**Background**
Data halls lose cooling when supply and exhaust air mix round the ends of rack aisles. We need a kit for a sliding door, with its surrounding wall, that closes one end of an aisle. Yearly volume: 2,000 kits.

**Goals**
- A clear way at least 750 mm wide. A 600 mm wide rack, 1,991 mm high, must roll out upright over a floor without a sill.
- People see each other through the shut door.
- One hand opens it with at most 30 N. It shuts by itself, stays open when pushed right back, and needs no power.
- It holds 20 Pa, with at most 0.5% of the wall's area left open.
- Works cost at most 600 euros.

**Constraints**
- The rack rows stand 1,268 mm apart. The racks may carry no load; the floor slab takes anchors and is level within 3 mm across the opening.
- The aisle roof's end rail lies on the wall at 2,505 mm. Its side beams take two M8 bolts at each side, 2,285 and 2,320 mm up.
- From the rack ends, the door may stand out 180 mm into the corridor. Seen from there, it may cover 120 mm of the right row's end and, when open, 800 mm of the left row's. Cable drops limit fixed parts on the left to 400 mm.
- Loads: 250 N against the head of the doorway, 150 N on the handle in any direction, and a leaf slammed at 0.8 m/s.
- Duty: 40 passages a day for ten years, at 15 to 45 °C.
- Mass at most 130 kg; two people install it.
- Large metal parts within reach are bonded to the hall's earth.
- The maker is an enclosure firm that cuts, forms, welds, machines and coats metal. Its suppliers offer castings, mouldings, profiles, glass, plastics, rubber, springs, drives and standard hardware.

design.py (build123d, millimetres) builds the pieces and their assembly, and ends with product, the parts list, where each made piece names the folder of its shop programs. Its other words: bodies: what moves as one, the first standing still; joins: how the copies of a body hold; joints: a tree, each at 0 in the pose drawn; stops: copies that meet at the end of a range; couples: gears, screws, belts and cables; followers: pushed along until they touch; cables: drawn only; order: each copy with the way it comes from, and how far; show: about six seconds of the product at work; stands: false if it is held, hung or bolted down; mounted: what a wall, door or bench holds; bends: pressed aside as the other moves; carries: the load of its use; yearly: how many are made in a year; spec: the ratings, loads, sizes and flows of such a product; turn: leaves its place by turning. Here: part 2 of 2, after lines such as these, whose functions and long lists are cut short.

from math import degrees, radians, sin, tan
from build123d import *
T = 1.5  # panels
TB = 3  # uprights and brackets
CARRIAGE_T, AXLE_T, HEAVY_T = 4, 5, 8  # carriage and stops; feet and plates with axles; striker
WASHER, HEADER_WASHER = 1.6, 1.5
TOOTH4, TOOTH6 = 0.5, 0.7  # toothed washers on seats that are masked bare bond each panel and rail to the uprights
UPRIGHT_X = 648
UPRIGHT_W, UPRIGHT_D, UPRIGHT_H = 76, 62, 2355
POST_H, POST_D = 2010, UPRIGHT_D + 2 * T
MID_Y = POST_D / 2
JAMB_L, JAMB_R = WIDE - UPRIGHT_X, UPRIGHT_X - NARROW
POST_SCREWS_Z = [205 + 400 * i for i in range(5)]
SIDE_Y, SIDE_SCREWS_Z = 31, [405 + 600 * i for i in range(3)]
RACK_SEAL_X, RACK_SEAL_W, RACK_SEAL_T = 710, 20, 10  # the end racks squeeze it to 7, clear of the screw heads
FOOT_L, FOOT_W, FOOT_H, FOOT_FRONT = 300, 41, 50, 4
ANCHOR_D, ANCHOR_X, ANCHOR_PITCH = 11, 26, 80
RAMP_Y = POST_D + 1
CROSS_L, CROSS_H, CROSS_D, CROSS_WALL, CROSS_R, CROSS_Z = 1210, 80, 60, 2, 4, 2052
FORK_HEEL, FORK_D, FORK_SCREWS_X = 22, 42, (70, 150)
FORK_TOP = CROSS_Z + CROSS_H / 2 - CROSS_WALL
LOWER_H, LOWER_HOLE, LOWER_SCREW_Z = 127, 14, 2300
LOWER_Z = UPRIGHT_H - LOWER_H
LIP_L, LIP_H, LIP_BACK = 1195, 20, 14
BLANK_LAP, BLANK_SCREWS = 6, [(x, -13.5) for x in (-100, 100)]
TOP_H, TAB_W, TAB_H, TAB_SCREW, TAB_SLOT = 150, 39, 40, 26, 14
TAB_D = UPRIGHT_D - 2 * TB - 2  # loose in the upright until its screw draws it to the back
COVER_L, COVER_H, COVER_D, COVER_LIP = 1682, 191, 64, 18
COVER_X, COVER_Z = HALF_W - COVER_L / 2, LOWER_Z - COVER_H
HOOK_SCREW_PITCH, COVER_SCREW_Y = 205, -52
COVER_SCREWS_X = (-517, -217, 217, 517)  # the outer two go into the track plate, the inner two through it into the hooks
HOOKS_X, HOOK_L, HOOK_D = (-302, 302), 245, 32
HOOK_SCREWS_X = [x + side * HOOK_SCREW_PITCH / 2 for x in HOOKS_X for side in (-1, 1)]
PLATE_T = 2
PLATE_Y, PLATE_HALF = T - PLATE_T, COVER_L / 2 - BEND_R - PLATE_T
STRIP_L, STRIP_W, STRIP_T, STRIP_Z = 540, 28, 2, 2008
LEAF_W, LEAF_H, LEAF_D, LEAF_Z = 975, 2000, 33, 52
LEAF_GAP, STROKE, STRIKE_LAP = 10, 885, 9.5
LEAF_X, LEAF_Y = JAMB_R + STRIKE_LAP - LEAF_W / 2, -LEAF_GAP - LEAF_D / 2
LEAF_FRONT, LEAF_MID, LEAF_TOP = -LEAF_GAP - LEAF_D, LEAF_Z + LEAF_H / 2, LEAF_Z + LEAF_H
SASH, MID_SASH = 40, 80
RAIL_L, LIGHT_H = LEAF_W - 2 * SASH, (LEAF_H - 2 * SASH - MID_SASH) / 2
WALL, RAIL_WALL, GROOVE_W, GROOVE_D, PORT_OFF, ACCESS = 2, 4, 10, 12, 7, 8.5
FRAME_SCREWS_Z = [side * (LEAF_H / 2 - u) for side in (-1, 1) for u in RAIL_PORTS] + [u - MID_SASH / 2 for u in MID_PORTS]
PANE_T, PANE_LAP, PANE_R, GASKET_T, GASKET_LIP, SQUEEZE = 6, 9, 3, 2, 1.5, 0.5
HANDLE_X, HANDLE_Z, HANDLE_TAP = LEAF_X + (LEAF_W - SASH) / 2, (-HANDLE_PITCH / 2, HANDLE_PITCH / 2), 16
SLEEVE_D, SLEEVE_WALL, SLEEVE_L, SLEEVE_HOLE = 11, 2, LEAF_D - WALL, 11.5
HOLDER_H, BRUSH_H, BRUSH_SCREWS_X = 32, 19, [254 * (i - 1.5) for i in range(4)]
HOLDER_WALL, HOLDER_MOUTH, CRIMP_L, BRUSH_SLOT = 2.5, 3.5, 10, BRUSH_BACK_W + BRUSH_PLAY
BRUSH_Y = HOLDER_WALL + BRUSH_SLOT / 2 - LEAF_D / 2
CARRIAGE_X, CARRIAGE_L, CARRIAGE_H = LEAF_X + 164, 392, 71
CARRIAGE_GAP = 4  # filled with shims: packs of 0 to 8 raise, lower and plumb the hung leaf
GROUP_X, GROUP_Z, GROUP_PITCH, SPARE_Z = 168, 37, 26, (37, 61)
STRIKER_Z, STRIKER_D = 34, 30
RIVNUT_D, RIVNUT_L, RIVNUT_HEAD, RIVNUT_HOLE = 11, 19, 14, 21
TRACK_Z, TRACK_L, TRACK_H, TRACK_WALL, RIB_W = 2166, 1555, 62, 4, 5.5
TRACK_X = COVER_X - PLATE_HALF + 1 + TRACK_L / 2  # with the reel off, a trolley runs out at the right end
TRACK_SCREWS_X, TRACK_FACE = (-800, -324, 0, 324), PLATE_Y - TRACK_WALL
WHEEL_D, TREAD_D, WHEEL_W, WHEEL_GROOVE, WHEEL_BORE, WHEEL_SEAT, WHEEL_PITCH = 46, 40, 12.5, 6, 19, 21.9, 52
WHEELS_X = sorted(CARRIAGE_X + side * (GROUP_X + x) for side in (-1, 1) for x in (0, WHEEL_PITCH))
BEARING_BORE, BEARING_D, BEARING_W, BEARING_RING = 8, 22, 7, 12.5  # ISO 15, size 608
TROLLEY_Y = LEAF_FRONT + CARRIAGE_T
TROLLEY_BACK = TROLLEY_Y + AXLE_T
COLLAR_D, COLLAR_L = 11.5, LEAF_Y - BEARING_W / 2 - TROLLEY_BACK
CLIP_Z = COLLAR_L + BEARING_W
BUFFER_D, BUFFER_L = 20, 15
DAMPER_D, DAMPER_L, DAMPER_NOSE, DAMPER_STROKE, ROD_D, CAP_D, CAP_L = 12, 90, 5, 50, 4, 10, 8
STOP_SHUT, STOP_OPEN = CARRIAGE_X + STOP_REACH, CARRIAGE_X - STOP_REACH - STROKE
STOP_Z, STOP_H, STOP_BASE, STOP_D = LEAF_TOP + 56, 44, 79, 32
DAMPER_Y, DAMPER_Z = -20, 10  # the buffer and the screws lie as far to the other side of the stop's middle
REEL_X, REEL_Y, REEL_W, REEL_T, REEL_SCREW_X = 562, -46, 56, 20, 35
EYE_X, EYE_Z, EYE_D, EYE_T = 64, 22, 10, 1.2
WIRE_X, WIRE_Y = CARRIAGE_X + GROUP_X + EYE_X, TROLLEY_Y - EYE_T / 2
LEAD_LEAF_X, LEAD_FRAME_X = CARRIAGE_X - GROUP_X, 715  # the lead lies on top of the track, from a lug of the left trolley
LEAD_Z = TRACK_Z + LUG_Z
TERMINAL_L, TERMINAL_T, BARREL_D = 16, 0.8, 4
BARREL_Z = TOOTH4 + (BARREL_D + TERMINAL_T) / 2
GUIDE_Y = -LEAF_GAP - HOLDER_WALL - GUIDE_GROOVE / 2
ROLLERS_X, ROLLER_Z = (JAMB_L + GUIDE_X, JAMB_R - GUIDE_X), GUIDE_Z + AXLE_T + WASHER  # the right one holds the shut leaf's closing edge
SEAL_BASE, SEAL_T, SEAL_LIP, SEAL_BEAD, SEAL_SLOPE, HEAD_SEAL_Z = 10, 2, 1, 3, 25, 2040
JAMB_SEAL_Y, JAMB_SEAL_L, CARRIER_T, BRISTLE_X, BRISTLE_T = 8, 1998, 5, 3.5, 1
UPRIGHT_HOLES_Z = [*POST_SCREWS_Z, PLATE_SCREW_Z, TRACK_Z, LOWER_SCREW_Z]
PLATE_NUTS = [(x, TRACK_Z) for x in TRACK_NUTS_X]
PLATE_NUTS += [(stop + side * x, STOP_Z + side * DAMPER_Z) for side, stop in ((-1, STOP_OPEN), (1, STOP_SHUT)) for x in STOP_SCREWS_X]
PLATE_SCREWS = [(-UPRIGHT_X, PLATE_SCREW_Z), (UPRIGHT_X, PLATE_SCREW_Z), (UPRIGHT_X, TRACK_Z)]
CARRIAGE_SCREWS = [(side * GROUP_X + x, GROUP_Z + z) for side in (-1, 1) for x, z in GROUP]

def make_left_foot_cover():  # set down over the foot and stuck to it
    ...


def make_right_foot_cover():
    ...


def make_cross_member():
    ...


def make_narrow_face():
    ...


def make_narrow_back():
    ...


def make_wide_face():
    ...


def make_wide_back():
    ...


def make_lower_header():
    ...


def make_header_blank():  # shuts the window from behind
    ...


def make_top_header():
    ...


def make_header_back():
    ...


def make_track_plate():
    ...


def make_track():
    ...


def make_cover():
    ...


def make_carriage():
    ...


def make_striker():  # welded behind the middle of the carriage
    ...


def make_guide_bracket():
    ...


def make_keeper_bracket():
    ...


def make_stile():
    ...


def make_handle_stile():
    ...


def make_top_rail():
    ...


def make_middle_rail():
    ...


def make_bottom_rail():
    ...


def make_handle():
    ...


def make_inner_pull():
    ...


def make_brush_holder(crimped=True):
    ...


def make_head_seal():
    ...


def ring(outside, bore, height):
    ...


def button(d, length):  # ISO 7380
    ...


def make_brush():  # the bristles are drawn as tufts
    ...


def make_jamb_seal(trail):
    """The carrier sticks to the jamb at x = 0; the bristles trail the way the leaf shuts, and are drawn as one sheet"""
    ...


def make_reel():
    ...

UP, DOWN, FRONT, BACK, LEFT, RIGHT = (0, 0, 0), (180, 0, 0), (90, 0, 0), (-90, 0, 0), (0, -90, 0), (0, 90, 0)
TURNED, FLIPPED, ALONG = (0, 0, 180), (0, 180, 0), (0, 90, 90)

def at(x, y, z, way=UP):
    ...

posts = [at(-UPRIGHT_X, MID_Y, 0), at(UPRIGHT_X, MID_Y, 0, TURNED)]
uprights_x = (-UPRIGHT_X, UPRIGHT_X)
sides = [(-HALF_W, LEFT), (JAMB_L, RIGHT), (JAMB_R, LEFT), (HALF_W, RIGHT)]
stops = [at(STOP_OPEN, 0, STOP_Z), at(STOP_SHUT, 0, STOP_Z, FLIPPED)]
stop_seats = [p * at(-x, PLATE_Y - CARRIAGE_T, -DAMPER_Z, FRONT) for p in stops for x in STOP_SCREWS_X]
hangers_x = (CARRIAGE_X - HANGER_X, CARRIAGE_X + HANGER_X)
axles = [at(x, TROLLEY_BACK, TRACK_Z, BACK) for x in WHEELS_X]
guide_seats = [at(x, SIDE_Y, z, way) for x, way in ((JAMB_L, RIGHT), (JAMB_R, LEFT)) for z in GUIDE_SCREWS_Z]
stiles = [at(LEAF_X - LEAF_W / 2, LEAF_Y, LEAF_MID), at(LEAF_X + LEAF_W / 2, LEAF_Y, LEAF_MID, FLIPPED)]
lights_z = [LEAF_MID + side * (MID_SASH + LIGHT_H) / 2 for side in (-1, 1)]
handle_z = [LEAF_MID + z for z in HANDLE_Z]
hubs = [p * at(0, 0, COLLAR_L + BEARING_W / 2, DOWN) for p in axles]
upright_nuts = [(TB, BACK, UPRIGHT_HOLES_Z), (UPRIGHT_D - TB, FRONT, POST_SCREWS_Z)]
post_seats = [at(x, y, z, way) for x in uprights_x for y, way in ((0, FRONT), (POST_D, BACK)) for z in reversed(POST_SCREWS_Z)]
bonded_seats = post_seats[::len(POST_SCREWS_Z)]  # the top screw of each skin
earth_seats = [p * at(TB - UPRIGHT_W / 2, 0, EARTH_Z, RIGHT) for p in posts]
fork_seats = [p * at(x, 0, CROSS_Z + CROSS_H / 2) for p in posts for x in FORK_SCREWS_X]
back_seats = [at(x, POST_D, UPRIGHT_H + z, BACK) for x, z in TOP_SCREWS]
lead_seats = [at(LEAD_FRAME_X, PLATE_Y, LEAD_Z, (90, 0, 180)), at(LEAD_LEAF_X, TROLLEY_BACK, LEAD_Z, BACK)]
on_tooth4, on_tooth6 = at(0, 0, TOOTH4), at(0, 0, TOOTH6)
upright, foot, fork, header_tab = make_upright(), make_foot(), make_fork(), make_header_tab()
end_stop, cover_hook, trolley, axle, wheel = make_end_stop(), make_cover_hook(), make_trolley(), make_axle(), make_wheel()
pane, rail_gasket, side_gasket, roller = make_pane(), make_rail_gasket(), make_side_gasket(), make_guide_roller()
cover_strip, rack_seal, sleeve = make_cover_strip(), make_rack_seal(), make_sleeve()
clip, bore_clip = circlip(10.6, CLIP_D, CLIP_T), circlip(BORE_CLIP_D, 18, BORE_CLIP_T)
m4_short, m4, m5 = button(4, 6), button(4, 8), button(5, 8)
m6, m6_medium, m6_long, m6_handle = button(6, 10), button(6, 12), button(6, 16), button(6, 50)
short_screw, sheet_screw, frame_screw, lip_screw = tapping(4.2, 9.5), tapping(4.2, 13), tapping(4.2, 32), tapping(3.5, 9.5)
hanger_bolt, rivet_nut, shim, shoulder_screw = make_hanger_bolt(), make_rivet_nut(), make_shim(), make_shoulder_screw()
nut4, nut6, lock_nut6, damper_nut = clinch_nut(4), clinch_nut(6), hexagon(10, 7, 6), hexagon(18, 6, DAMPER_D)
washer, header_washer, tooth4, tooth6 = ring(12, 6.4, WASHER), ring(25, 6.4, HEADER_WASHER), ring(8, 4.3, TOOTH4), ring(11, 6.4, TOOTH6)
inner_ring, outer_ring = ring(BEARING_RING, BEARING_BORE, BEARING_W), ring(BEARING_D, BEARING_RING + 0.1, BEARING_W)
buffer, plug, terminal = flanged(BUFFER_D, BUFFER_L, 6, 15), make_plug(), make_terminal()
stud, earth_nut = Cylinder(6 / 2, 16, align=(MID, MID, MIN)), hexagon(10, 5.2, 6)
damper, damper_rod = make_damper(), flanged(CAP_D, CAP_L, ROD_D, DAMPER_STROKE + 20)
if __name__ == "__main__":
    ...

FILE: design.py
    assembly = Compound(children=[
        *[at(side * (UPRIGHT_X - UPRIGHT_W / 2), FOOT_FRONT + FOOT_L / 2, 0, way) * foot for side, way in ((-1, UP), (1, TURNED))],  # Foot
        *[p * upright for p in posts],  # Upright
        *[at(x, T + y, z, way) * nut6 for x in uprights_x for y, way, heights in upright_nuts for z in heights],  # Upright nut
        *[p * at(0, 0, -TB) * stud for p in earth_seats],  # Earth stud
        *[p * tooth6 for p in earth_seats],  # Earth washer

        *[p * on_tooth6 * earth_nut for p in earth_seats],  # Earth nut
        *[p * at(0, 0, FORK_TOP) * fork for p in posts],  # Fork
        *[p * at(x, 0, FORK_TOP - TB, DOWN) * nut6 for p in posts for x in FORK_SCREWS_X],  # Fork nut
        at(0, MID_Y, CROSS_Z) * make_cross_member(),  # Cross member-1
        *[p * tooth6 for p in fork_seats],  # Fork washer
        *[p * on_tooth6 * m6 for p in fork_seats],  # Fork screw
        at(-UPRIGHT_X, 0, 0) * make_wide_face(),  # Wide post face-1
        at(-UPRIGHT_X, 0, 0) * make_wide_back(),  # Wide post back-1
        at(UPRIGHT_X, 0, 0) * make_narrow_face(),  # Narrow post face-1
        at(UPRIGHT_X, 0, 0) * make_narrow_back(),  # Narrow post back-1
        *[p * tooth6 for p in bonded_seats],  # Post washer
        *[(p * on_tooth6 if p in bonded_seats else p) * m6 for p in post_seats],  # Post screw
        *[at(x, SIDE_Y, z, way) * sheet_screw for x, way in sides for z in SIDE_SCREWS_Z],  # Side screw
        at(JAMB_L, 0, POST_H - JAMB_SEAL_L / 2) * make_jamb_seal(1),  # Jamb seal-1
        at(JAMB_R, 0, POST_H - JAMB_SEAL_L / 2, FLIPPED) * make_jamb_seal(-1),  # Strike seal-1
        *[at(x, POST_D, POST_H / 2) * rack_seal for x in (-RACK_SEAL_X, RACK_SEAL_X)],  # Rack seal
        at(UPRIGHT_W / 2 - UPRIGHT_X, RAMP_Y, 0) * make_left_foot_cover(),  # Left foot cover-1
        at(UPRIGHT_X - UPRIGHT_W / 2, RAMP_Y, 0) * make_right_foot_cover(),  # Right foot cover-1

        at(0, 0, LOWER_Z) * make_lower_header(),  # Lower header-1
        at(0, 0, LOWER_Z) * make_header_blank(),  # Header blank-1
        *[at(x, LIP_BACK + 2 * T, LOWER_Z + z, BACK) * tooth4 for x, z in BLANK_SCREWS],  # Blank washer
        *[at(x, LIP_BACK + 2 * T, LOWER_Z + z, BACK) * on_tooth4 * short_screw for x, z in BLANK_SCREWS],  # Blank screw
        *[at(x, 0, LOWER_SCREW_Z, FRONT) * header_washer for x in uprights_x],  # Header washer
        *[at(x, -HEADER_WASHER, LOWER_SCREW_Z, FRONT) * tooth6 for x in uprights_x],  # Header lock washer
        *[at(x, -HEADER_WASHER, LOWER_SCREW_Z, FRONT) * on_tooth6 * m6_medium for x in uprights_x],  # Header screw
        at(0, 0, UPRIGHT_H) * make_top_header(),  # Top header-1
        *[at(x, POST_D - T - TB - TAB_D / 2, UPRIGHT_H) * header_tab for x in uprights_x],  # Header tab
        *[at(x, POST_D - T - 2 * TB, UPRIGHT_H - TAB_SCREW, FRONT) * nut6 for x in uprights_x],  # Tab nut
        *[at(x, POST_D - T, UPRIGHT_H - TAB_SCREW, BACK) * tooth6 for x in uprights_x],  # Tab washer
        *[at(x, POST_D - T, UPRIGHT_H - TAB_SCREW, BACK) * on_tooth6 * m6 for x in uprights_x],  # Tab screw
        at(0, POST_D - T, UPRIGHT_H) * make_header_back(),  # Header back-1
        back_seats[0] * tooth4,  # Back washer-1
        *[p * sheet_screw for p in (back_seats[0] * on_tooth4, *back_seats[1:])],  # Back screw

        at(COVER_X, 0, TRACK_Z) * make_track_plate(),  # Track plate-1
        *[at(x, T, z, BACK) * nut6 for x, z in PLATE_NUTS],  # Plate nut
        *[at(x, PLATE_Y, z, FRONT) * tooth6 for x, z in PLATE_SCREWS],  # Plate washer
        *[at(x, PLATE_Y, z, FRONT) * on_tooth6 * m6 for x, z in PLATE_SCREWS],  # Plate screw
        at(TRACK_X, PLATE_Y, TRACK_Z) * make_track(),  # Track-1
        *[at(x, TRACK_FACE, TRACK_Z, FRONT) * m6_medium for x in TRACK_SCREWS_X],  # Track screw
        at(-UPRIGHT_X, TRACK_FACE, TRACK_Z, FRONT) * tooth6,  # Mount washer-1
        at(-UPRIGHT_X, TRACK_FACE, TRACK_Z, FRONT) * on_tooth6 * m6_long,  # Mount screw-1
        *[p * end_stop for p in stops],  # End stop
        *[p * washer for p in stop_seats],  # Stop washer
        *[p * at(0, 0, WASHER) * m6_medium for p in stop_seats],  # Stop screw
        stops[0] * at(0, DAMPER_Y, -DAMPER_Z, RIGHT) * buffer,  # Hold-open magnet-1
        stops[1] * at(0, DAMPER_Y, -DAMPER_Z, RIGHT) * buffer,  # Buffer-1
        *[p * at(-CARRIAGE_T, DAMPER_Y, -DAMPER_Z, LEFT) * lock_nut6 for p in stops],  # Buffer nut
        *[p * at(DAMPER_NOSE, DAMPER_Y, DAMPER_Z, RIGHT) * damper for p in stops],  # Damper
        *[p * at(BUFFER_L - CAP_L + out, DAMPER_Y, DAMPER_Z, RIGHT) * damper_rod for p, out in zip(stops, (DAMPER_STROKE, 0))],  # Damper rod
        *[p * at(-CARRIAGE_T, DAMPER_Y, DAMPER_Z, LEFT) * damper_nut for p in stops],  # Damper nut
        at(LEAD_FRAME_X, T, LEAD_Z, BACK) * nut4,  # Lead nut-1
        *[p * tooth4 for p in lead_seats],  # Lead washer
        *[p * on_tooth4 * terminal for p in lead_seats],  # Lead terminal
        *[p * at(0, 0, TOOTH4 + TERMINAL_T) * m4_short for p in lead_seats],  # Lead screw
        at(REEL_X, 0, TRACK_Z) * make_reel(),  # Closer reel-1

        *[at(REEL_X + x, TRACK_FACE - TB, TRACK_Z, FRONT) * m6_long for x in (-REEL_SCREW_X, REEL_SCREW_X)],  # Reel screw
        *[at(COVER_X + side * (PLATE_HALF - STRIP_L / 2), PLATE_Y - STRIP_T / 2, STRIP_Z + STRIP_W / 2, ALONG) * cover_strip for side in (-1, 1)],  # Cover strip
        at(LEAF_X, PLATE_Y, HEAD_SEAL_Z, ALONG) * make_head_seal(),  # Head seal-1
        at(COVER_X, 0, COVER_Z) * make_cover(),  # Track cover-1
        *[at(COVER_X + x, 0, COVER_Z) * cover_hook for x in HOOKS_X],  # Cover hook
        *[at(COVER_X + x, COVER_SCREW_Y, LOWER_Z - PLATE_T - T, DOWN) * nut4 for x in COVER_SCREWS_X[::3]],  # Cover nut
        *[at(COVER_X + x, COVER_SCREW_Y, LOWER_Z - PLATE_T - 2 * T, DOWN) * nut4 for x in COVER_SCREWS_X[1:3]],  # Hook nut
        *[at(COVER_X + x, COVER_SCREW_Y, COVER_Z, DOWN) * lip_screw for x in HOOK_SCREWS_X],  # Hook screw
        *[at(COVER_X + x, COVER_SCREW_Y, LOWER_Z) * tooth4 for x in COVER_SCREWS_X],  # Cover washer
        *[at(COVER_X + x, COVER_SCREW_Y, LOWER_Z) * on_tooth4 * m4 for x in COVER_SCREWS_X],  # Cover screw

        at(JAMB_L, 0, 0) * make_guide_bracket(),  # Guide bracket-1
        at(JAMB_R, 0, 0) * make_keeper_bracket(),  # Keeper bracket-1
        *[p * at(0, 0, -2 * T, DOWN) * nut6 for p in guide_seats],  # Guide nut
        *[p * at(0, 0, AXLE_T) * washer for p in guide_seats],  # Guide washer
        *[p * at(0, 0, AXLE_T + WASHER) * m6_long for p in guide_seats],  # Guide screw
        *[at(x, GUIDE_Y, ROLLER_Z - WASHER) * washer for x in ROLLERS_X],  # Roller washer
        *[at(x, GUIDE_Y, ROLLER_Z) * roller for x in ROLLERS_X],  # Guide roller
        *[at(x, GUIDE_Y, ROLLER_Z) * shoulder_screw for x in ROLLERS_X],  # Roller screw
        *[at(CARRIAGE_X + x, TROLLEY_Y + AXLE_T / 2, TRACK_Z, way) * trolley for x, way in ((-GROUP_X, TURNED), (GROUP_X, UP))],  # Trolley
        *[p * axle for p in axles],  # Axle

        *[p * at(0, 0, CLIP_Z) * clip for p in axles],  # Clip
        *[p * at(0, 0, COLLAR_L) * inner_ring for p in axles],  # Inner ring
        *[p * at(0, 0, COLLAR_L) * outer_ring for p in axles],  # Outer ring
        *[p * wheel for p in hubs],  # Wheel
        *[p * at(0, 0, BEARING_W / 2) * bore_clip for p in hubs],  # Wheel clip
        at(WIRE_X, TROLLEY_Y, TRACK_Z + EYE_Z, FRONT) * ring(EYE_D, 5.3, EYE_T),  # Wire eye-1
        at(WIRE_X, TROLLEY_Y - EYE_T, TRACK_Z + EYE_Z, FRONT) * button(5, 6),  # Eye screw-1
        at(CARRIAGE_X, LEAF_FRONT, LEAF_TOP) * make_carriage(),  # Carriage-1
        at(CARRIAGE_X, TROLLEY_Y, LEAF_TOP + STRIKER_Z) * make_striker(),  # Striker-1
        *[at(CARRIAGE_X + x, LEAF_FRONT, LEAF_TOP + z, FRONT) * m5 for x, z in CARRIAGE_SCREWS],  # Carriage screw
        *[at(x, LEAF_Y, LEAF_TOP + CARRIAGE_GAP + CARRIAGE_T) * hanger_bolt for x in hangers_x],  # Hanger bolt
        *[at(x, LEAF_Y, LEAF_TOP) * shim for x in hangers_x],  # Shim
        *[at(x, LEAF_Y, LEAF_TOP) * rivet_nut for x in hangers_x],  # Rivet nut

        stiles[0] * make_stile(),  # Stile-1
        stiles[1] * make_handle_stile(),  # Handle stile-1
        at(LEAF_X, LEAF_Y, LEAF_TOP, RIGHT) * make_top_rail(),  # Top rail-1
        at(LEAF_X, LEAF_Y, LEAF_MID + MID_SASH / 2, RIGHT) * make_middle_rail(),  # Middle rail-1
        at(LEAF_X, LEAF_Y, LEAF_Z, LEFT) * make_bottom_rail(),  # Bottom rail-1
        *[p * at(SASH - GROOVE_D - WALL, 0, z, LEFT) * frame_screw for p in stiles for z in FRAME_SCREWS_Z],  # Frame screw
        *[at(LEAF_X, LEAF_Y, z - (GROOVE_D - GASKET_T - PANE_LAP), FRONT) * pane for z in lights_z],  # Pane
        *[at(LEAF_X, LEAF_Y, z + side * LIGHT_H / 2, way) * rail_gasket for z in lights_z for side, way in ((-1, LEFT), (1, RIGHT))],  # Rail gasket
        *[p * at(SASH, 0, z - LEAF_MID) * side_gasket for p in stiles for z in lights_z],  # Side gasket
        at(HANDLE_X, LEAF_FRONT, LEAF_MID) * make_handle(),  # Handle-1
        *[at(HANDLE_X, -LEAF_GAP - SLEEVE_L / 2, z, BACK) * sleeve for z in handle_z],  # Sleeve
        at(HANDLE_X, -LEAF_GAP, LEAF_MID) * make_inner_pull(),  # Inner pull-1
        *[at(HANDLE_X, TB - LEAF_GAP, z, BACK) * tooth6 for z in handle_z],  # Handle washer
        *[at(HANDLE_X, TB - LEAF_GAP, z, BACK) * on_tooth6 * m6_handle for z in handle_z],  # Handle screw
        *[at(2 * LEAF_X - HANDLE_X, LEAF_FRONT, z, FRONT) * plug for z in handle_z],  # Hole plug
        at(LEAF_X, LEAF_Y, LEAF_Z) * make_brush_holder(),  # Brush holder-1
        *[at(LEAF_X + x, LEAF_Y, LEAF_Z - HOLDER_WALL, DOWN) * short_screw for x in BRUSH_SCREWS_X],  # Brush screw
        at(LEAF_X, LEAF_Y + BRUSH_Y, LEAF_Z - HOLDER_H + HOLDER_WALL) * make_brush(),  # Brush-1
    ])


def n(name, *numbers):
    """Names of copies: the first so many, or from one number to another."""
    first, last = numbers if len(numbers) == 2 else (1, *numbers)
    return [f"{name}-{i}" for i in range(first, last + 1)]


def put(copies, way, travel=60):
    return {"put": [copies] if isinstance(copies, str) else copies, "from": way, "travel": travel}


def group(name, first, *steps):
    return {"group": name, "steps": [{"put": [first]}, *steps]}


def made(folder, material, finish="#2c2c2e paint", **more):
    return {"folder": folder, "material": material, "finish": finish, **more}


def bought(name, *pieces, **more):
    return {piece: {"bought": name, **more} for piece in pieces}


def thread(male, d, pitch, start, end):
    return [{"male": male, "d": d, "pitch": pitch, "from": [0, 0, start], "to": [0, 0, end]}]


SHEET, STEEL, EXTRUSION, EPDM = "steel DC01", "mild steel S235", "aluminium 6063-T6", "rubber EPDM"
FOAM, RIVET_STEEL, ACETAL = "foam", "cold-heading steel C10C", "acetal (POM)"
ZINC, BLACK = "zinc steel", "blackened steel"
DAMPER = "hydraulic door damper M12 x 1, 52 stroke, 12 J, with 2 N return spring"
ABOVE, BELOW, AHEAD, BEHIND, WEST, EAST = [0, 0, 1], [0, 0, -1], [0, -1, 0], [0, 1, 0], [-1, 0, 0], [1, 0, 0]
UPRIGHT_NUTS = len(UPRIGHT_HOLES_Z + POST_SCREWS_Z)


def trolley_steps(i):
    wheels = (2 * i - 1, 2 * i)
    steps = [put(n("Axle", *wheels), BEHIND, 20)]
    for k in wheels:
        steps += [group(f"wheel {k}", f"Wheel-{k}", put([f"Outer ring-{k}", f"Inner ring-{k}"], AHEAD, 20), put(f"Wheel clip-{k}", AHEAD, 20)),
                  put(f"@wheel {k}", BEHIND, 40), put(f"Clip-{k}", BEHIND, 20)]
    if i == 1:
        steps += [put(f"Lead {piece}-2", BEHIND) for piece in ("washer", "terminal", "screw")]
    run = TRACK_X + (TRACK_L + WHEEL_D) / 2 + 2 - WHEELS_X[2 * i - 2]
    return [group(f"trolley {i}", f"Trolley-{i}", *steps), {"put": [f"@trolley {i}"], "path": [[run, 0, 0], [0, -80, 0]]}]


def post_steps(i, post, seal, inward, outward):
    """A post is built whole at the factory; its anchors lie outside it."""
    first, rear = (i - 1) * UPRIGHT_NUTS + 1, (i - 1) * UPRIGHT_NUTS + len(UPRIGHT_HOLES_Z) + 1
    return [{"put": [f"Foot-{i}"]}, put(f"Upright-{i}", ABOVE), put(f"Fork-{i}", inward, 100), put(n("Fork nut", 2 * i - 1, 2 * i), BELOW, 20),
            put(n("Upright nut", first, rear - 1), BEHIND, 20), put(n("Upright nut", rear, i * UPRIGHT_NUTS), AHEAD, 20),
            put(f"Earth stud-{i}", outward, 20), put(f"Earth washer-{i}", inward), put(f"Earth nut-{i}", inward),
            put(f"{post} face-1", AHEAD, 100), put(f"Post washer-{2 * i - 1}", AHEAD), put(n("Post screw", 10 * i - 9, 10 * i - 5), AHEAD),
            group(f"back {i}", f"{post} back-1", put(n("Guide nut", 2 * i - 1, 2 * i), outward, 20)),
            put(f"@back {i}", BEHIND, FOOT_L), put(f"Post washer-{2 * i}", BEHIND), put(n("Post screw", 10 * i - 4, 10 * i), BEHIND),
            put(n("Side screw", 6 * i - 5, 6 * i - 3), WEST), put(n("Side screw", 6 * i - 2, 6 * i), EAST),
            put(seal, inward), put(f"Rack seal-{i}", BEHIND)]


def guide_steps(i, bracket, inward):
    return [group(f"guide {i}", bracket, *[put(f"{piece}-{i}", ABOVE, 40) for piece in ("Roller washer", "Guide roller", "Roller screw")]),
            put(f"@guide {i}", inward), put(n("Guide washer", 2 * i - 1, 2 * i), inward), put(n("Guide screw", 2 * i - 1, 2 * i), inward)]


def stop_steps(i, pad, inward, outward):
    return [group(f"stop {i}", f"End stop-{i}", put(pad, inward), put(f"Buffer nut-{i}", outward),
                  put([f"Damper-{i}", f"Damper rod-{i}"], inward, 100), put(f"Damper nut-{i}", outward, 100)),
            put(f"@stop {i}", AHEAD, 80), put(n("Stop washer", 2 * i - 1, 2 * i), AHEAD, 80), put(n("Stop screw", 2 * i - 1, 2 * i), AHEAD, 80)]


product = {
    "name": "Aisle containment sliding door",
    "yearly": 2000,
    "pieces": {
        "Upright": made("upright", STEEL),
        "Foot": made("foot", STEEL),
        "Fork": made("fork", STEEL),
        "Cross member": made("cross_member", STEEL),
        "Wide post face": made("wide_face", SHEET),
        "Wide post back": made("wide_back", SHEET),
        "Narrow post face": made("narrow_face", SHEET),
        "Narrow post back": made("narrow_back", SHEET),
        "Lower header": made("lower_header", SHEET),
        "Header blank": made("header_blank", SHEET),
        "Top header": made("top_header", SHEET),
        "Header back": made("header_back", SHEET),
        "Header tab": made("header_tab", STEEL),
        "Track plate": made("track_plate", STEEL),
        "Track": made("track", EXTRUSION, "aluminium"),
        "Track cover": made("cover", SHEET, "#1eb83a paint"),
        "Cover hook": made("cover_hook", SHEET, ZINC),
        "End stop": made("end_stop", STEEL, ZINC),
        "Trolley": made("trolley", STEEL, ZINC),
        "Axle": made("axle", RIVET_STEEL, ZINC, set=True),
        "Wheel": made("wheel", ACETAL, "white plastic"),
        "Carriage": made("carriage", STEEL),
        "Striker": made("striker", STEEL),
        "Guide bracket": made("guide_bracket", STEEL),
        "Keeper bracket": made("keeper_bracket", STEEL),
        "Guide roller": made("guide_roller", ACETAL, "white plastic"),
        "Stile": made("stile", EXTRUSION),
        "Handle stile": made("handle_stile", EXTRUSION),
        "Top rail": made("top_rail", EXTRUSION),
        "Middle rail": made("middle_rail", EXTRUSION),
        "Bottom rail": made("bottom_rail", EXTRUSION),
        "Pane": made("pane", "PC", "clear"),
        "Rail gasket": made("rail_gasket", EPDM, "black rubber"),
        "Side gasket": made("side_gasket", EPDM, "black rubber"),
        "Handle": made("handle", EXTRUSION),
        "Sleeve": made("sleeve", EXTRUSION, "aluminium"),
        "Inner pull": made("inner_pull", STEEL),
        "Brush holder": made("brush_holder", EXTRUSION, set=True),
        "Cover strip": made("cover_strip", EPDM, "black rubber"),
        "Rack seal": made("rack_seal", FOAM, "black rubber"),
        "Head seal": made("head_seal", EPDM, "black rubber"),
        "Left foot cover": made("left_foot_cover", EPDM, "black rubber"),
        "Right foot cover": made("right_foot_cover", EPDM, "black rubber"),
        **bought("ISO7380 M4x6", "Lead screw"),
        **bought("ISO7380 M4x8", "Cover screw", finish=BLACK),
        **bought("ISO7380 M5x6", "Eye screw", finish=BLACK),  # with a thread-locking patch
        **bought("ISO7380 M5x8", "Carriage screw", finish=BLACK),  # with a thread-locking patch
        **bought("ISO7380 M6x10", "Post screw", "Fork screw", "Tab screw", "Plate screw", finish=BLACK),
        **bought("ISO7380 M6x12", "Track screw", "Header screw", "Stop screw", finish=BLACK),  # with a thread-locking patch
        **bought("ISO7380 M6x16", "Mount screw", "Reel screw", "Guide screw", finish=BLACK),  # with a thread-locking patch
        **bought("ISO7380 M6x50", "Handle screw", finish=BLACK),  # with a thread-locking patch
        **bought("TAPPING 4.2x13", "Side screw", "Back screw", finish=BLACK),
        **bought("TAPPING 4.2x9.5", "Blank screw", "Brush screw", finish=BLACK),
        **bought("TAPPING 4.2x32", "Frame screw"),
        **bought("TAPPING 3.5x9.5", "Hook screw"),
        **bought("serrated flange bolt DIN 6921, M8 x 25", "Hanger bolt", material="steel", finish=ZINC, grams=17, threads=thread(True, 8, 1.25, 0, -25)),
        **bought("shoulder screw ISO 7379, 8 x 20, M6", "Roller screw", material="steel", finish=BLACK, grams=15, threads=thread(True, 6, 1, 0, -11)),
        **bought("STUD M6x16", "Earth stud"),
        **bought("ISO4032 M6", "Earth nut"),
        **bought("ISO4035 M12x1", "Damper nut"),
        **bought("ISO7040 M6", "Buffer nut"),
        **bought("CLINCH M4", "Cover nut", "Hook nut", "Lead nut"),
        **bought("CLINCH M6", "Upright nut", "Fork nut", "Tab nut", "Plate nut", "Guide nut"),
        **bought("ISO7089 M6", "Guide washer", "Stop washer", "Roller washer"),
        **bought("penny washer 6.4 x 25 x 1.5", "Header washer", material="steel", finish=BLACK, grams=5.4),
        **bought("toothed washer DIN 6798 A, M4", "Blank washer", "Back washer", "Cover washer", "Lead washer", material="steel", finish=ZINC, grams=0.1),
        **bought("toothed washer DIN 6798 A, M6", "Earth washer", "Fork washer", "Post washer", "Header lock washer", "Tab washer", "Plate washer",
                 "Mount washer", "Handle washer", material="steel", finish=ZINC, grams=0.3),
        **bought("pack of slotted shims 35 x 30 for M8, leaves of 0.1 to 2", "Shim", material="stainless steel", finish="stainless steel", grams=29),
        **bought("circlip DIN 471, 8 x 0.8", "Clip", material="spring steel", finish=BLACK, grams=0.2, flexible=True),  # without its eyes
        **bought("circlip DIN 472, 22 x 1", "Wheel clip", material="spring steel", finish=BLACK, grams=1.1, flexible=True),  # without its eyes
        **bought("BEARING 608", "Inner ring", "Outer ring"),
        **bought("countersunk blind rivet nut M8, 11 x 19, grip 3.5 to 6", "Rivet nut", material="steel", finish=ZINC, grams=6,
                 threads=thread(False, 8, 1.25, 0, -RIVNUT_L)),
        **bought("pot magnet 20 x 15 with rubber cap and M6 x 15 stud, 28 N", "Hold-open magnet", material="steel", finish="black rubber", grams=32,
                 threads=thread(True, 6, 1, 0, -15)),
        **bought(DAMPER, "Damper", material="steel", finish=BLACK, grams=55, threads=thread(True, DAMPER_D, 1, 0, -DAMPER_L)),
        **bought(DAMPER, "Damper rod", material="steel", finish="chrome", grams=8),
        **bought("rubber buffer 20 x 15 with M6 x 15 stud", "Buffer", material="rubber", finish="black rubber", grams=11, threads=thread(True, 6, 1, 0, -15)),
        **bought("blanking plug for a 6.6 hole", "Hole plug", material="LDPE", finish="black plastic", grams=0.2),
        **bought("strip brush 975 x 28.5, PP bristles in a steel back", "Brush", material="PP", finish="black plastic", grams=150),
        **bought("strip brush 1998 x 32, PP bristles 0.08 x 22 in a self-adhesive PVC carrier", "Jamb seal", "Strike seal",
                 material="PVC", finish="black plastic", grams=170, flexible=True),
        **bought("ring terminal M4 of a coiled bonding lead 2.5 mm2", "Lead terminal", material="copper", finish=ZINC, grams=1),
        **bought("wire rope eye terminal M5", "Wire eye", material="steel", finish=ZINC, grams=0.5),
        **bought("door closer reel 15 N, adjustable, 1.2 m wire, with viscous brake", "Closer reel", material="PA6", finish="black plastic", grams=220),
    },
    "bodies": {
        "frame": ["Foot-1"],
        "leaf": ["Stile-1", "Handle stile-1", "Top rail-1", "Middle rail-1", "Bottom rail-1", *n("Frame screw", 12), *n("Pane", 2),
                 *n("Rail gasket", 4), *n("Side gasket", 4), "Handle-1", *n("Sleeve", 2), "Inner pull-1", *n("Handle screw", 2), *n("Hole plug", 2),
                 *n("Handle washer", 2), "Brush holder-1", *n("Brush screw", 4), "Brush-1", *n("Rivet nut", 2), *n("Hanger bolt", 2), *n("Shim", 2),
                 "Carriage-1", "Striker-1", *n("Carriage screw", 8), *n("Trolley", 2), *n("Axle", 4), *n("Clip", 4), *n("Inner ring", 4),
                 "Wire eye-1", "Eye screw-1", "Lead washer-2", "Lead terminal-2", "Lead screw-2"],
        **{f"wheel {i}": [f"Wheel-{i}", f"Outer ring-{i}", f"Wheel clip-{i}"] for i in (1, 2, 3, 4)},
        "roller": ["Guide roller-1"],
        "keeper": ["Guide roller-2"],
        **{f"rod {i}": [f"Damper rod-{i}"] for i in (1, 2)},
    },

    "joins": [
        *[[f"{piece}-{i}", f"Upright-{i}", "weld"] for piece in ("Foot", "Fork") for i in (1, 2)],  # MIG fillets
        ["Striker-1", "Carriage-1", "weld"],  # MIG fillets on both sides
        *[[tab, "Top header-1", "weld"] for tab in n("Header tab", 2)],  # MIG fillets
        # The sheet flows into the groove of each self-clinching nut and stud, which is drawn as a plain press fit
        *[[nut, f"Upright-{i // UPRIGHT_NUTS + 1}", "press"] for i, nut in enumerate(n("Upright nut", 2 * UPRIGHT_NUTS))],
        *[[f"Earth stud-{i}", f"Upright-{i}", "press"] for i in (1, 2)],
        *[[f"Fork nut-{i}", f"Fork-{(i + 1) // 2}", "press"] for i in (1, 2, 3, 4)],
        *[[f"Tab nut-{i}", f"Header tab-{i}", "press"] for i in (1, 2)],
        *[[nut, "Track plate-1", "press"] for nut in (*n("Plate nut", len(PLATE_NUTS)), *n("Cover nut", 2), "Lead nut-1")],
        *[[f"Hook nut-{i}", f"Cover hook-{i}", "press"] for i in (1, 2)],
        *[[nut, "Wide post back-1", "press"] for nut in n("Guide nut", 2)],
        *[[nut, "Narrow post back-1", "press"] for nut in n("Guide nut", 3, 4)],
        *[[f"Axle-{i}", f"Trolley-{(i + 1) // 2}", "stake"] for i in (1, 2, 3, 4)],
        *[[f"Inner ring-{i}", f"Axle-{i}", "press"] for i in (1, 2, 3, 4)],
        *[[f"Outer ring-{i}", f"Wheel-{i}", "press"] for i in (1, 2, 3, 4)],
        *[[f"Clip-{i}", f"Axle-{i}", "snap"] for i in (1, 2, 3, 4)],
        *[[f"Wheel clip-{i}", f"Wheel-{i}", "snap"] for i in (1, 2, 3, 4)],
        *[[nut, "Top rail-1", "crimp"] for nut in n("Rivet nut", 2)],  # set as blind rivets, drawn without their bulge
        *[[plug, "Stile-1", "snap"] for plug in n("Hole plug", 2)],
        ["Brush-1", "Brush holder-1", "crimp"],
        *[[f"Side gasket-{i}", f"Pane-{k}", "clamp"] for i, k in enumerate((1, 2, 2, 1), 1)],  # the gaskets' beads grip the panes
        *[[f"Rail gasket-{i}", f"Pane-{(i + 1) // 2}", "clamp"] for i in (1, 2, 3, 4)],
        ["Jamb seal-1", "Wide post face-1", "glue"],  # the seals and strips stick by their own tape
        ["Strike seal-1", "Narrow post face-1", "glue"],
        ["Rack seal-1", "Wide post back-1", "glue"],
        ["Rack seal-2", "Narrow post back-1", "glue"],
        ["Left foot cover-1", "Foot-1", "glue"],
        ["Right foot cover-1", "Foot-2", "glue"],
        *[[seal, "Track plate-1", "glue"] for seal in (*n("Cover strip", 2), "Head seal-1")],
    ],
    "joints": [
        # Right open, the magnet holds the leaf with 28 N against 19 N of closer, lead and damper; elsewhere the closer draws it shut
        {"name": "open", "type": "slide", "on": "frame", "moves": "leaf", "at": [CARRIAGE_X, LEAF_Y, TRACK_Z], "axis": WEST, "range": [0, STROKE]},
        *[{"name": f"wheel {i}", "type": "hinge", "on": "leaf", "moves": f"wheel {i}", "at": [x, LEAF_Y, TRACK_Z], "axis": AHEAD} for i, x in enumerate(WHEELS_X, 1)],
        *[{"name": name, "type": "hinge", "on": "frame", "moves": name, "at": [x, GUIDE_Y, ROLLER_Z], "axis": ABOVE} for name, x in zip(("roller", "keeper"), ROLLERS_X)],
        {"name": "open damper", "type": "slide", "on": "frame", "moves": "rod 1", "at": [STOP_OPEN, DAMPER_Y, STOP_Z + DAMPER_Z], "axis": WEST, "range": [0, DAMPER_STROKE]},
        {"name": "shut damper", "type": "slide", "on": "frame", "moves": "rod 2", "at": [STOP_SHUT, DAMPER_Y, STOP_Z - DAMPER_Z], "axis": WEST, "range": [0, DAMPER_STROKE]},
    ],
    "stops": [{"joint": "open", "at": 0, "between": ["Striker-1", "Buffer-1"]},
              {"joint": "open", "at": STROKE, "between": ["Striker-1", "Hold-open magnet-1"]}],
    "followers": [{"joint": "open damper", "between": ["Damper rod-1", "Striker-1"], "toward": -1},
                  {"joint": "shut damper", "between": ["Damper rod-2", "Striker-1"], "toward": 1}],
    "couples": [{"follows": f"wheel {i}", "drive": "open", "friction": True, "between": [f"Wheel-{i}", "Track-1"]} for i in (1, 2, 3, 4)],
    "bends": [["Strike seal-1", "Handle stile-1"], ["Strike seal-1", "Brush holder-1"],
              *[["Jamb seal-1", piece] for piece in ("Stile-1", "Middle rail-1", "Bottom rail-1", "Brush holder-1")]],
    "cables": [
        {"d": 1.2, "finish": "stainless steel", "through": [["frame", [REEL_X - REEL_W / 2, WIRE_Y, TRACK_Z + EYE_Z], WEST],
                                                            ["leaf", [WIRE_X + EYE_D / 2, WIRE_Y, TRACK_Z + EYE_Z], WEST]]},
        # The left trolley is bonded to the leaf by the carriage's seats, which are masked bare, and the serrated hanger bolts
        # The leaf's bonding lead is coiled, 14 across and 0.4 to 1.6 m long, and pulls with 2 N at most; it is drawn straight
        {"d": 3.5, "finish": "green plastic", "through": [["frame", [LEAD_FRAME_X - TERMINAL_L, PLATE_Y - BARREL_Z, LEAD_Z], WEST],
                                                          ["leaf", [LEAD_LEAF_X + TERMINAL_L, TROLLEY_BACK + BARREL_Z, LEAD_Z], WEST]]}],
    "order": [
        *post_steps(1, "Wide post", "Jamb seal-1", EAST, WEST),
        put("Cross member-1", EAST, 200),
        {"group": "right post", "steps": post_steps(2, "Narrow post", "Strike seal-1", WEST, EAST)},
        put("@right post", EAST, 200), put(n("Fork washer", 4), ABOVE), put(n("Fork screw", 4), ABOVE),
        put(["Left foot cover-1", "Right foot cover-1"], ABOVE),
        *guide_steps(1, "Guide bracket-1", EAST), *guide_steps(2, "Keeper bracket-1", WEST),
        group("top header", "Top header-1", put(n("Header tab", 2), BELOW), put(n("Tab nut", 2), AHEAD, 20),
              put("Header back-1", BEHIND), put("Back washer-1", BEHIND), put(n("Back screw", 8), BEHIND)),
        put("@top header", ABOVE, 100), put(n("Tab washer", 2), BEHIND), put(n("Tab screw", 2), BEHIND),

        group("lower header", "Lower header-1", put("Header blank-1", BEHIND), put(n("Blank washer", 2), BEHIND), put(n("Blank screw", 2), BEHIND)),
        put("@lower header", AHEAD), put(n("Header washer", 2), AHEAD), put(n("Header lock washer", 2), AHEAD), put(n("Header screw", 2), AHEAD),
        group("track plate", "Track plate-1", put([*n("Plate nut", len(PLATE_NUTS)), "Lead nut-1"], BEHIND, 20), put(n("Cover nut", 2), BELOW, 20)),
        put("@track plate", AHEAD, 100), put(n("Plate washer", 3), AHEAD), put(n("Plate screw", 3), AHEAD),
        put([*n("Cover strip", 2), "Head seal-1"], AHEAD),
        put("Track-1", AHEAD, 100), put("Mount washer-1", AHEAD, 80), put(["Mount screw-1", *n("Track screw", 4)], AHEAD, 80),
        *trolley_steps(1), *trolley_steps(2),
        *stop_steps(1, "Hold-open magnet-1", EAST, WEST), *stop_steps(2, "Buffer-1", WEST, EAST),
        put("Closer reel-1", AHEAD, 80), put(n("Reel screw", 2), AHEAD, 80), put("Wire eye-1", AHEAD), put("Eye screw-1", AHEAD),
        group("carriage", "Carriage-1", put("Striker-1", BEHIND)),
        put("@carriage", AHEAD, 80), put(n("Carriage screw", 8), AHEAD),
        group("leaf", "Middle rail-1",
              put("Rail gasket-2", BELOW), put("Rail gasket-3", ABOVE), put("Pane-1", BELOW), put("Pane-2", ABOVE),
              put("Rail gasket-1", BELOW), put("Rail gasket-4", ABOVE), put("Bottom rail-1", BELOW), put("Top rail-1", ABOVE),
              put(n("Side gasket", 2), WEST), put(n("Side gasket", 3, 4), EAST), put("Stile-1", WEST), put("Handle stile-1", EAST),
              put(n("Frame screw", 6), WEST, 80), put(n("Frame screw", 7, 12), EAST, 80),
              put(n("Hole plug", 2), AHEAD),
              put("Handle-1", AHEAD), put(n("Sleeve", 2), BEHIND), put("Inner pull-1", BEHIND),
              put(n("Handle washer", 2), BEHIND), put(n("Handle screw", 2), BEHIND, 80),
              put("Brush holder-1", BELOW), put(n("Brush screw", 4), BELOW), put("Brush-1", EAST, LEAF_W + 25),
              put(n("Rivet nut", 2), ABOVE), put(n("Hanger bolt", 2), ABOVE)),
        # The leaf is set over both rollers, leaning out, and its top is swung in until the bolts hang in the carriage's slots
        {"put": ["@leaf"], "turn": {"at": [LEAF_X, LEAF_FRONT, LEAF_Z - HOLDER_H], "axis": EAST, "angle": 3}, "path": [[0, -1, 22], [0, -120, 0]]},
        put(n("Shim", 2), AHEAD),
        *[put(f"Lead {piece}-1", AHEAD, 80) for piece in ("washer", "terminal", "screw")],
        group("hook 1", "Cover hook-1", put("Hook nut-1", BELOW, 20)), group("hook 2", "Cover hook-2", put("Hook nut-2", BELOW, 20)),
        group("cover", "Track cover-1", put("@hook 1", BEHIND, 80), put("@hook 2", BEHIND, 80), put(n("Hook screw", 4), BELOW)),
        put("@cover", AHEAD, 100), put(n("Cover washer", 4), ABOVE, 20), put(n("Cover screw", 4), ABOVE, 20),
    ],
    "show": [{"move": {"open": STROKE}, "seconds": 2.2}, {"move": {"open": STROKE}, "seconds": 0.6}, {"move": {"open": 0}, "seconds": 3.2}],
    "stands": False,
    "mounted": n("Foot", 2),  # by two M10 floor anchors each, which are left out
    "carries": [{"on": ["Top rail-1"], "newtons": 230}],  # the leaf's weight once more
    "spec": {
        "size": [COVER_L, None, UPRIGHT_H + TOP_H],
        "grams": 117000,
        "watts": 0,
        "mates": [[foot, f"holes {2 * ANCHOR_PITCH}"] for foot in n("Foot", 2)],
        "loads": [{"on": piece, "newtons": 150, "way": way} for piece, way in (("Handle-1", WEST), ("Handle-1", AHEAD), ("Middle rail-1", BEHIND))]
                 + [{"on": "Cross member-1", "newtons": 250, "way": BEHIND}],
    },
}
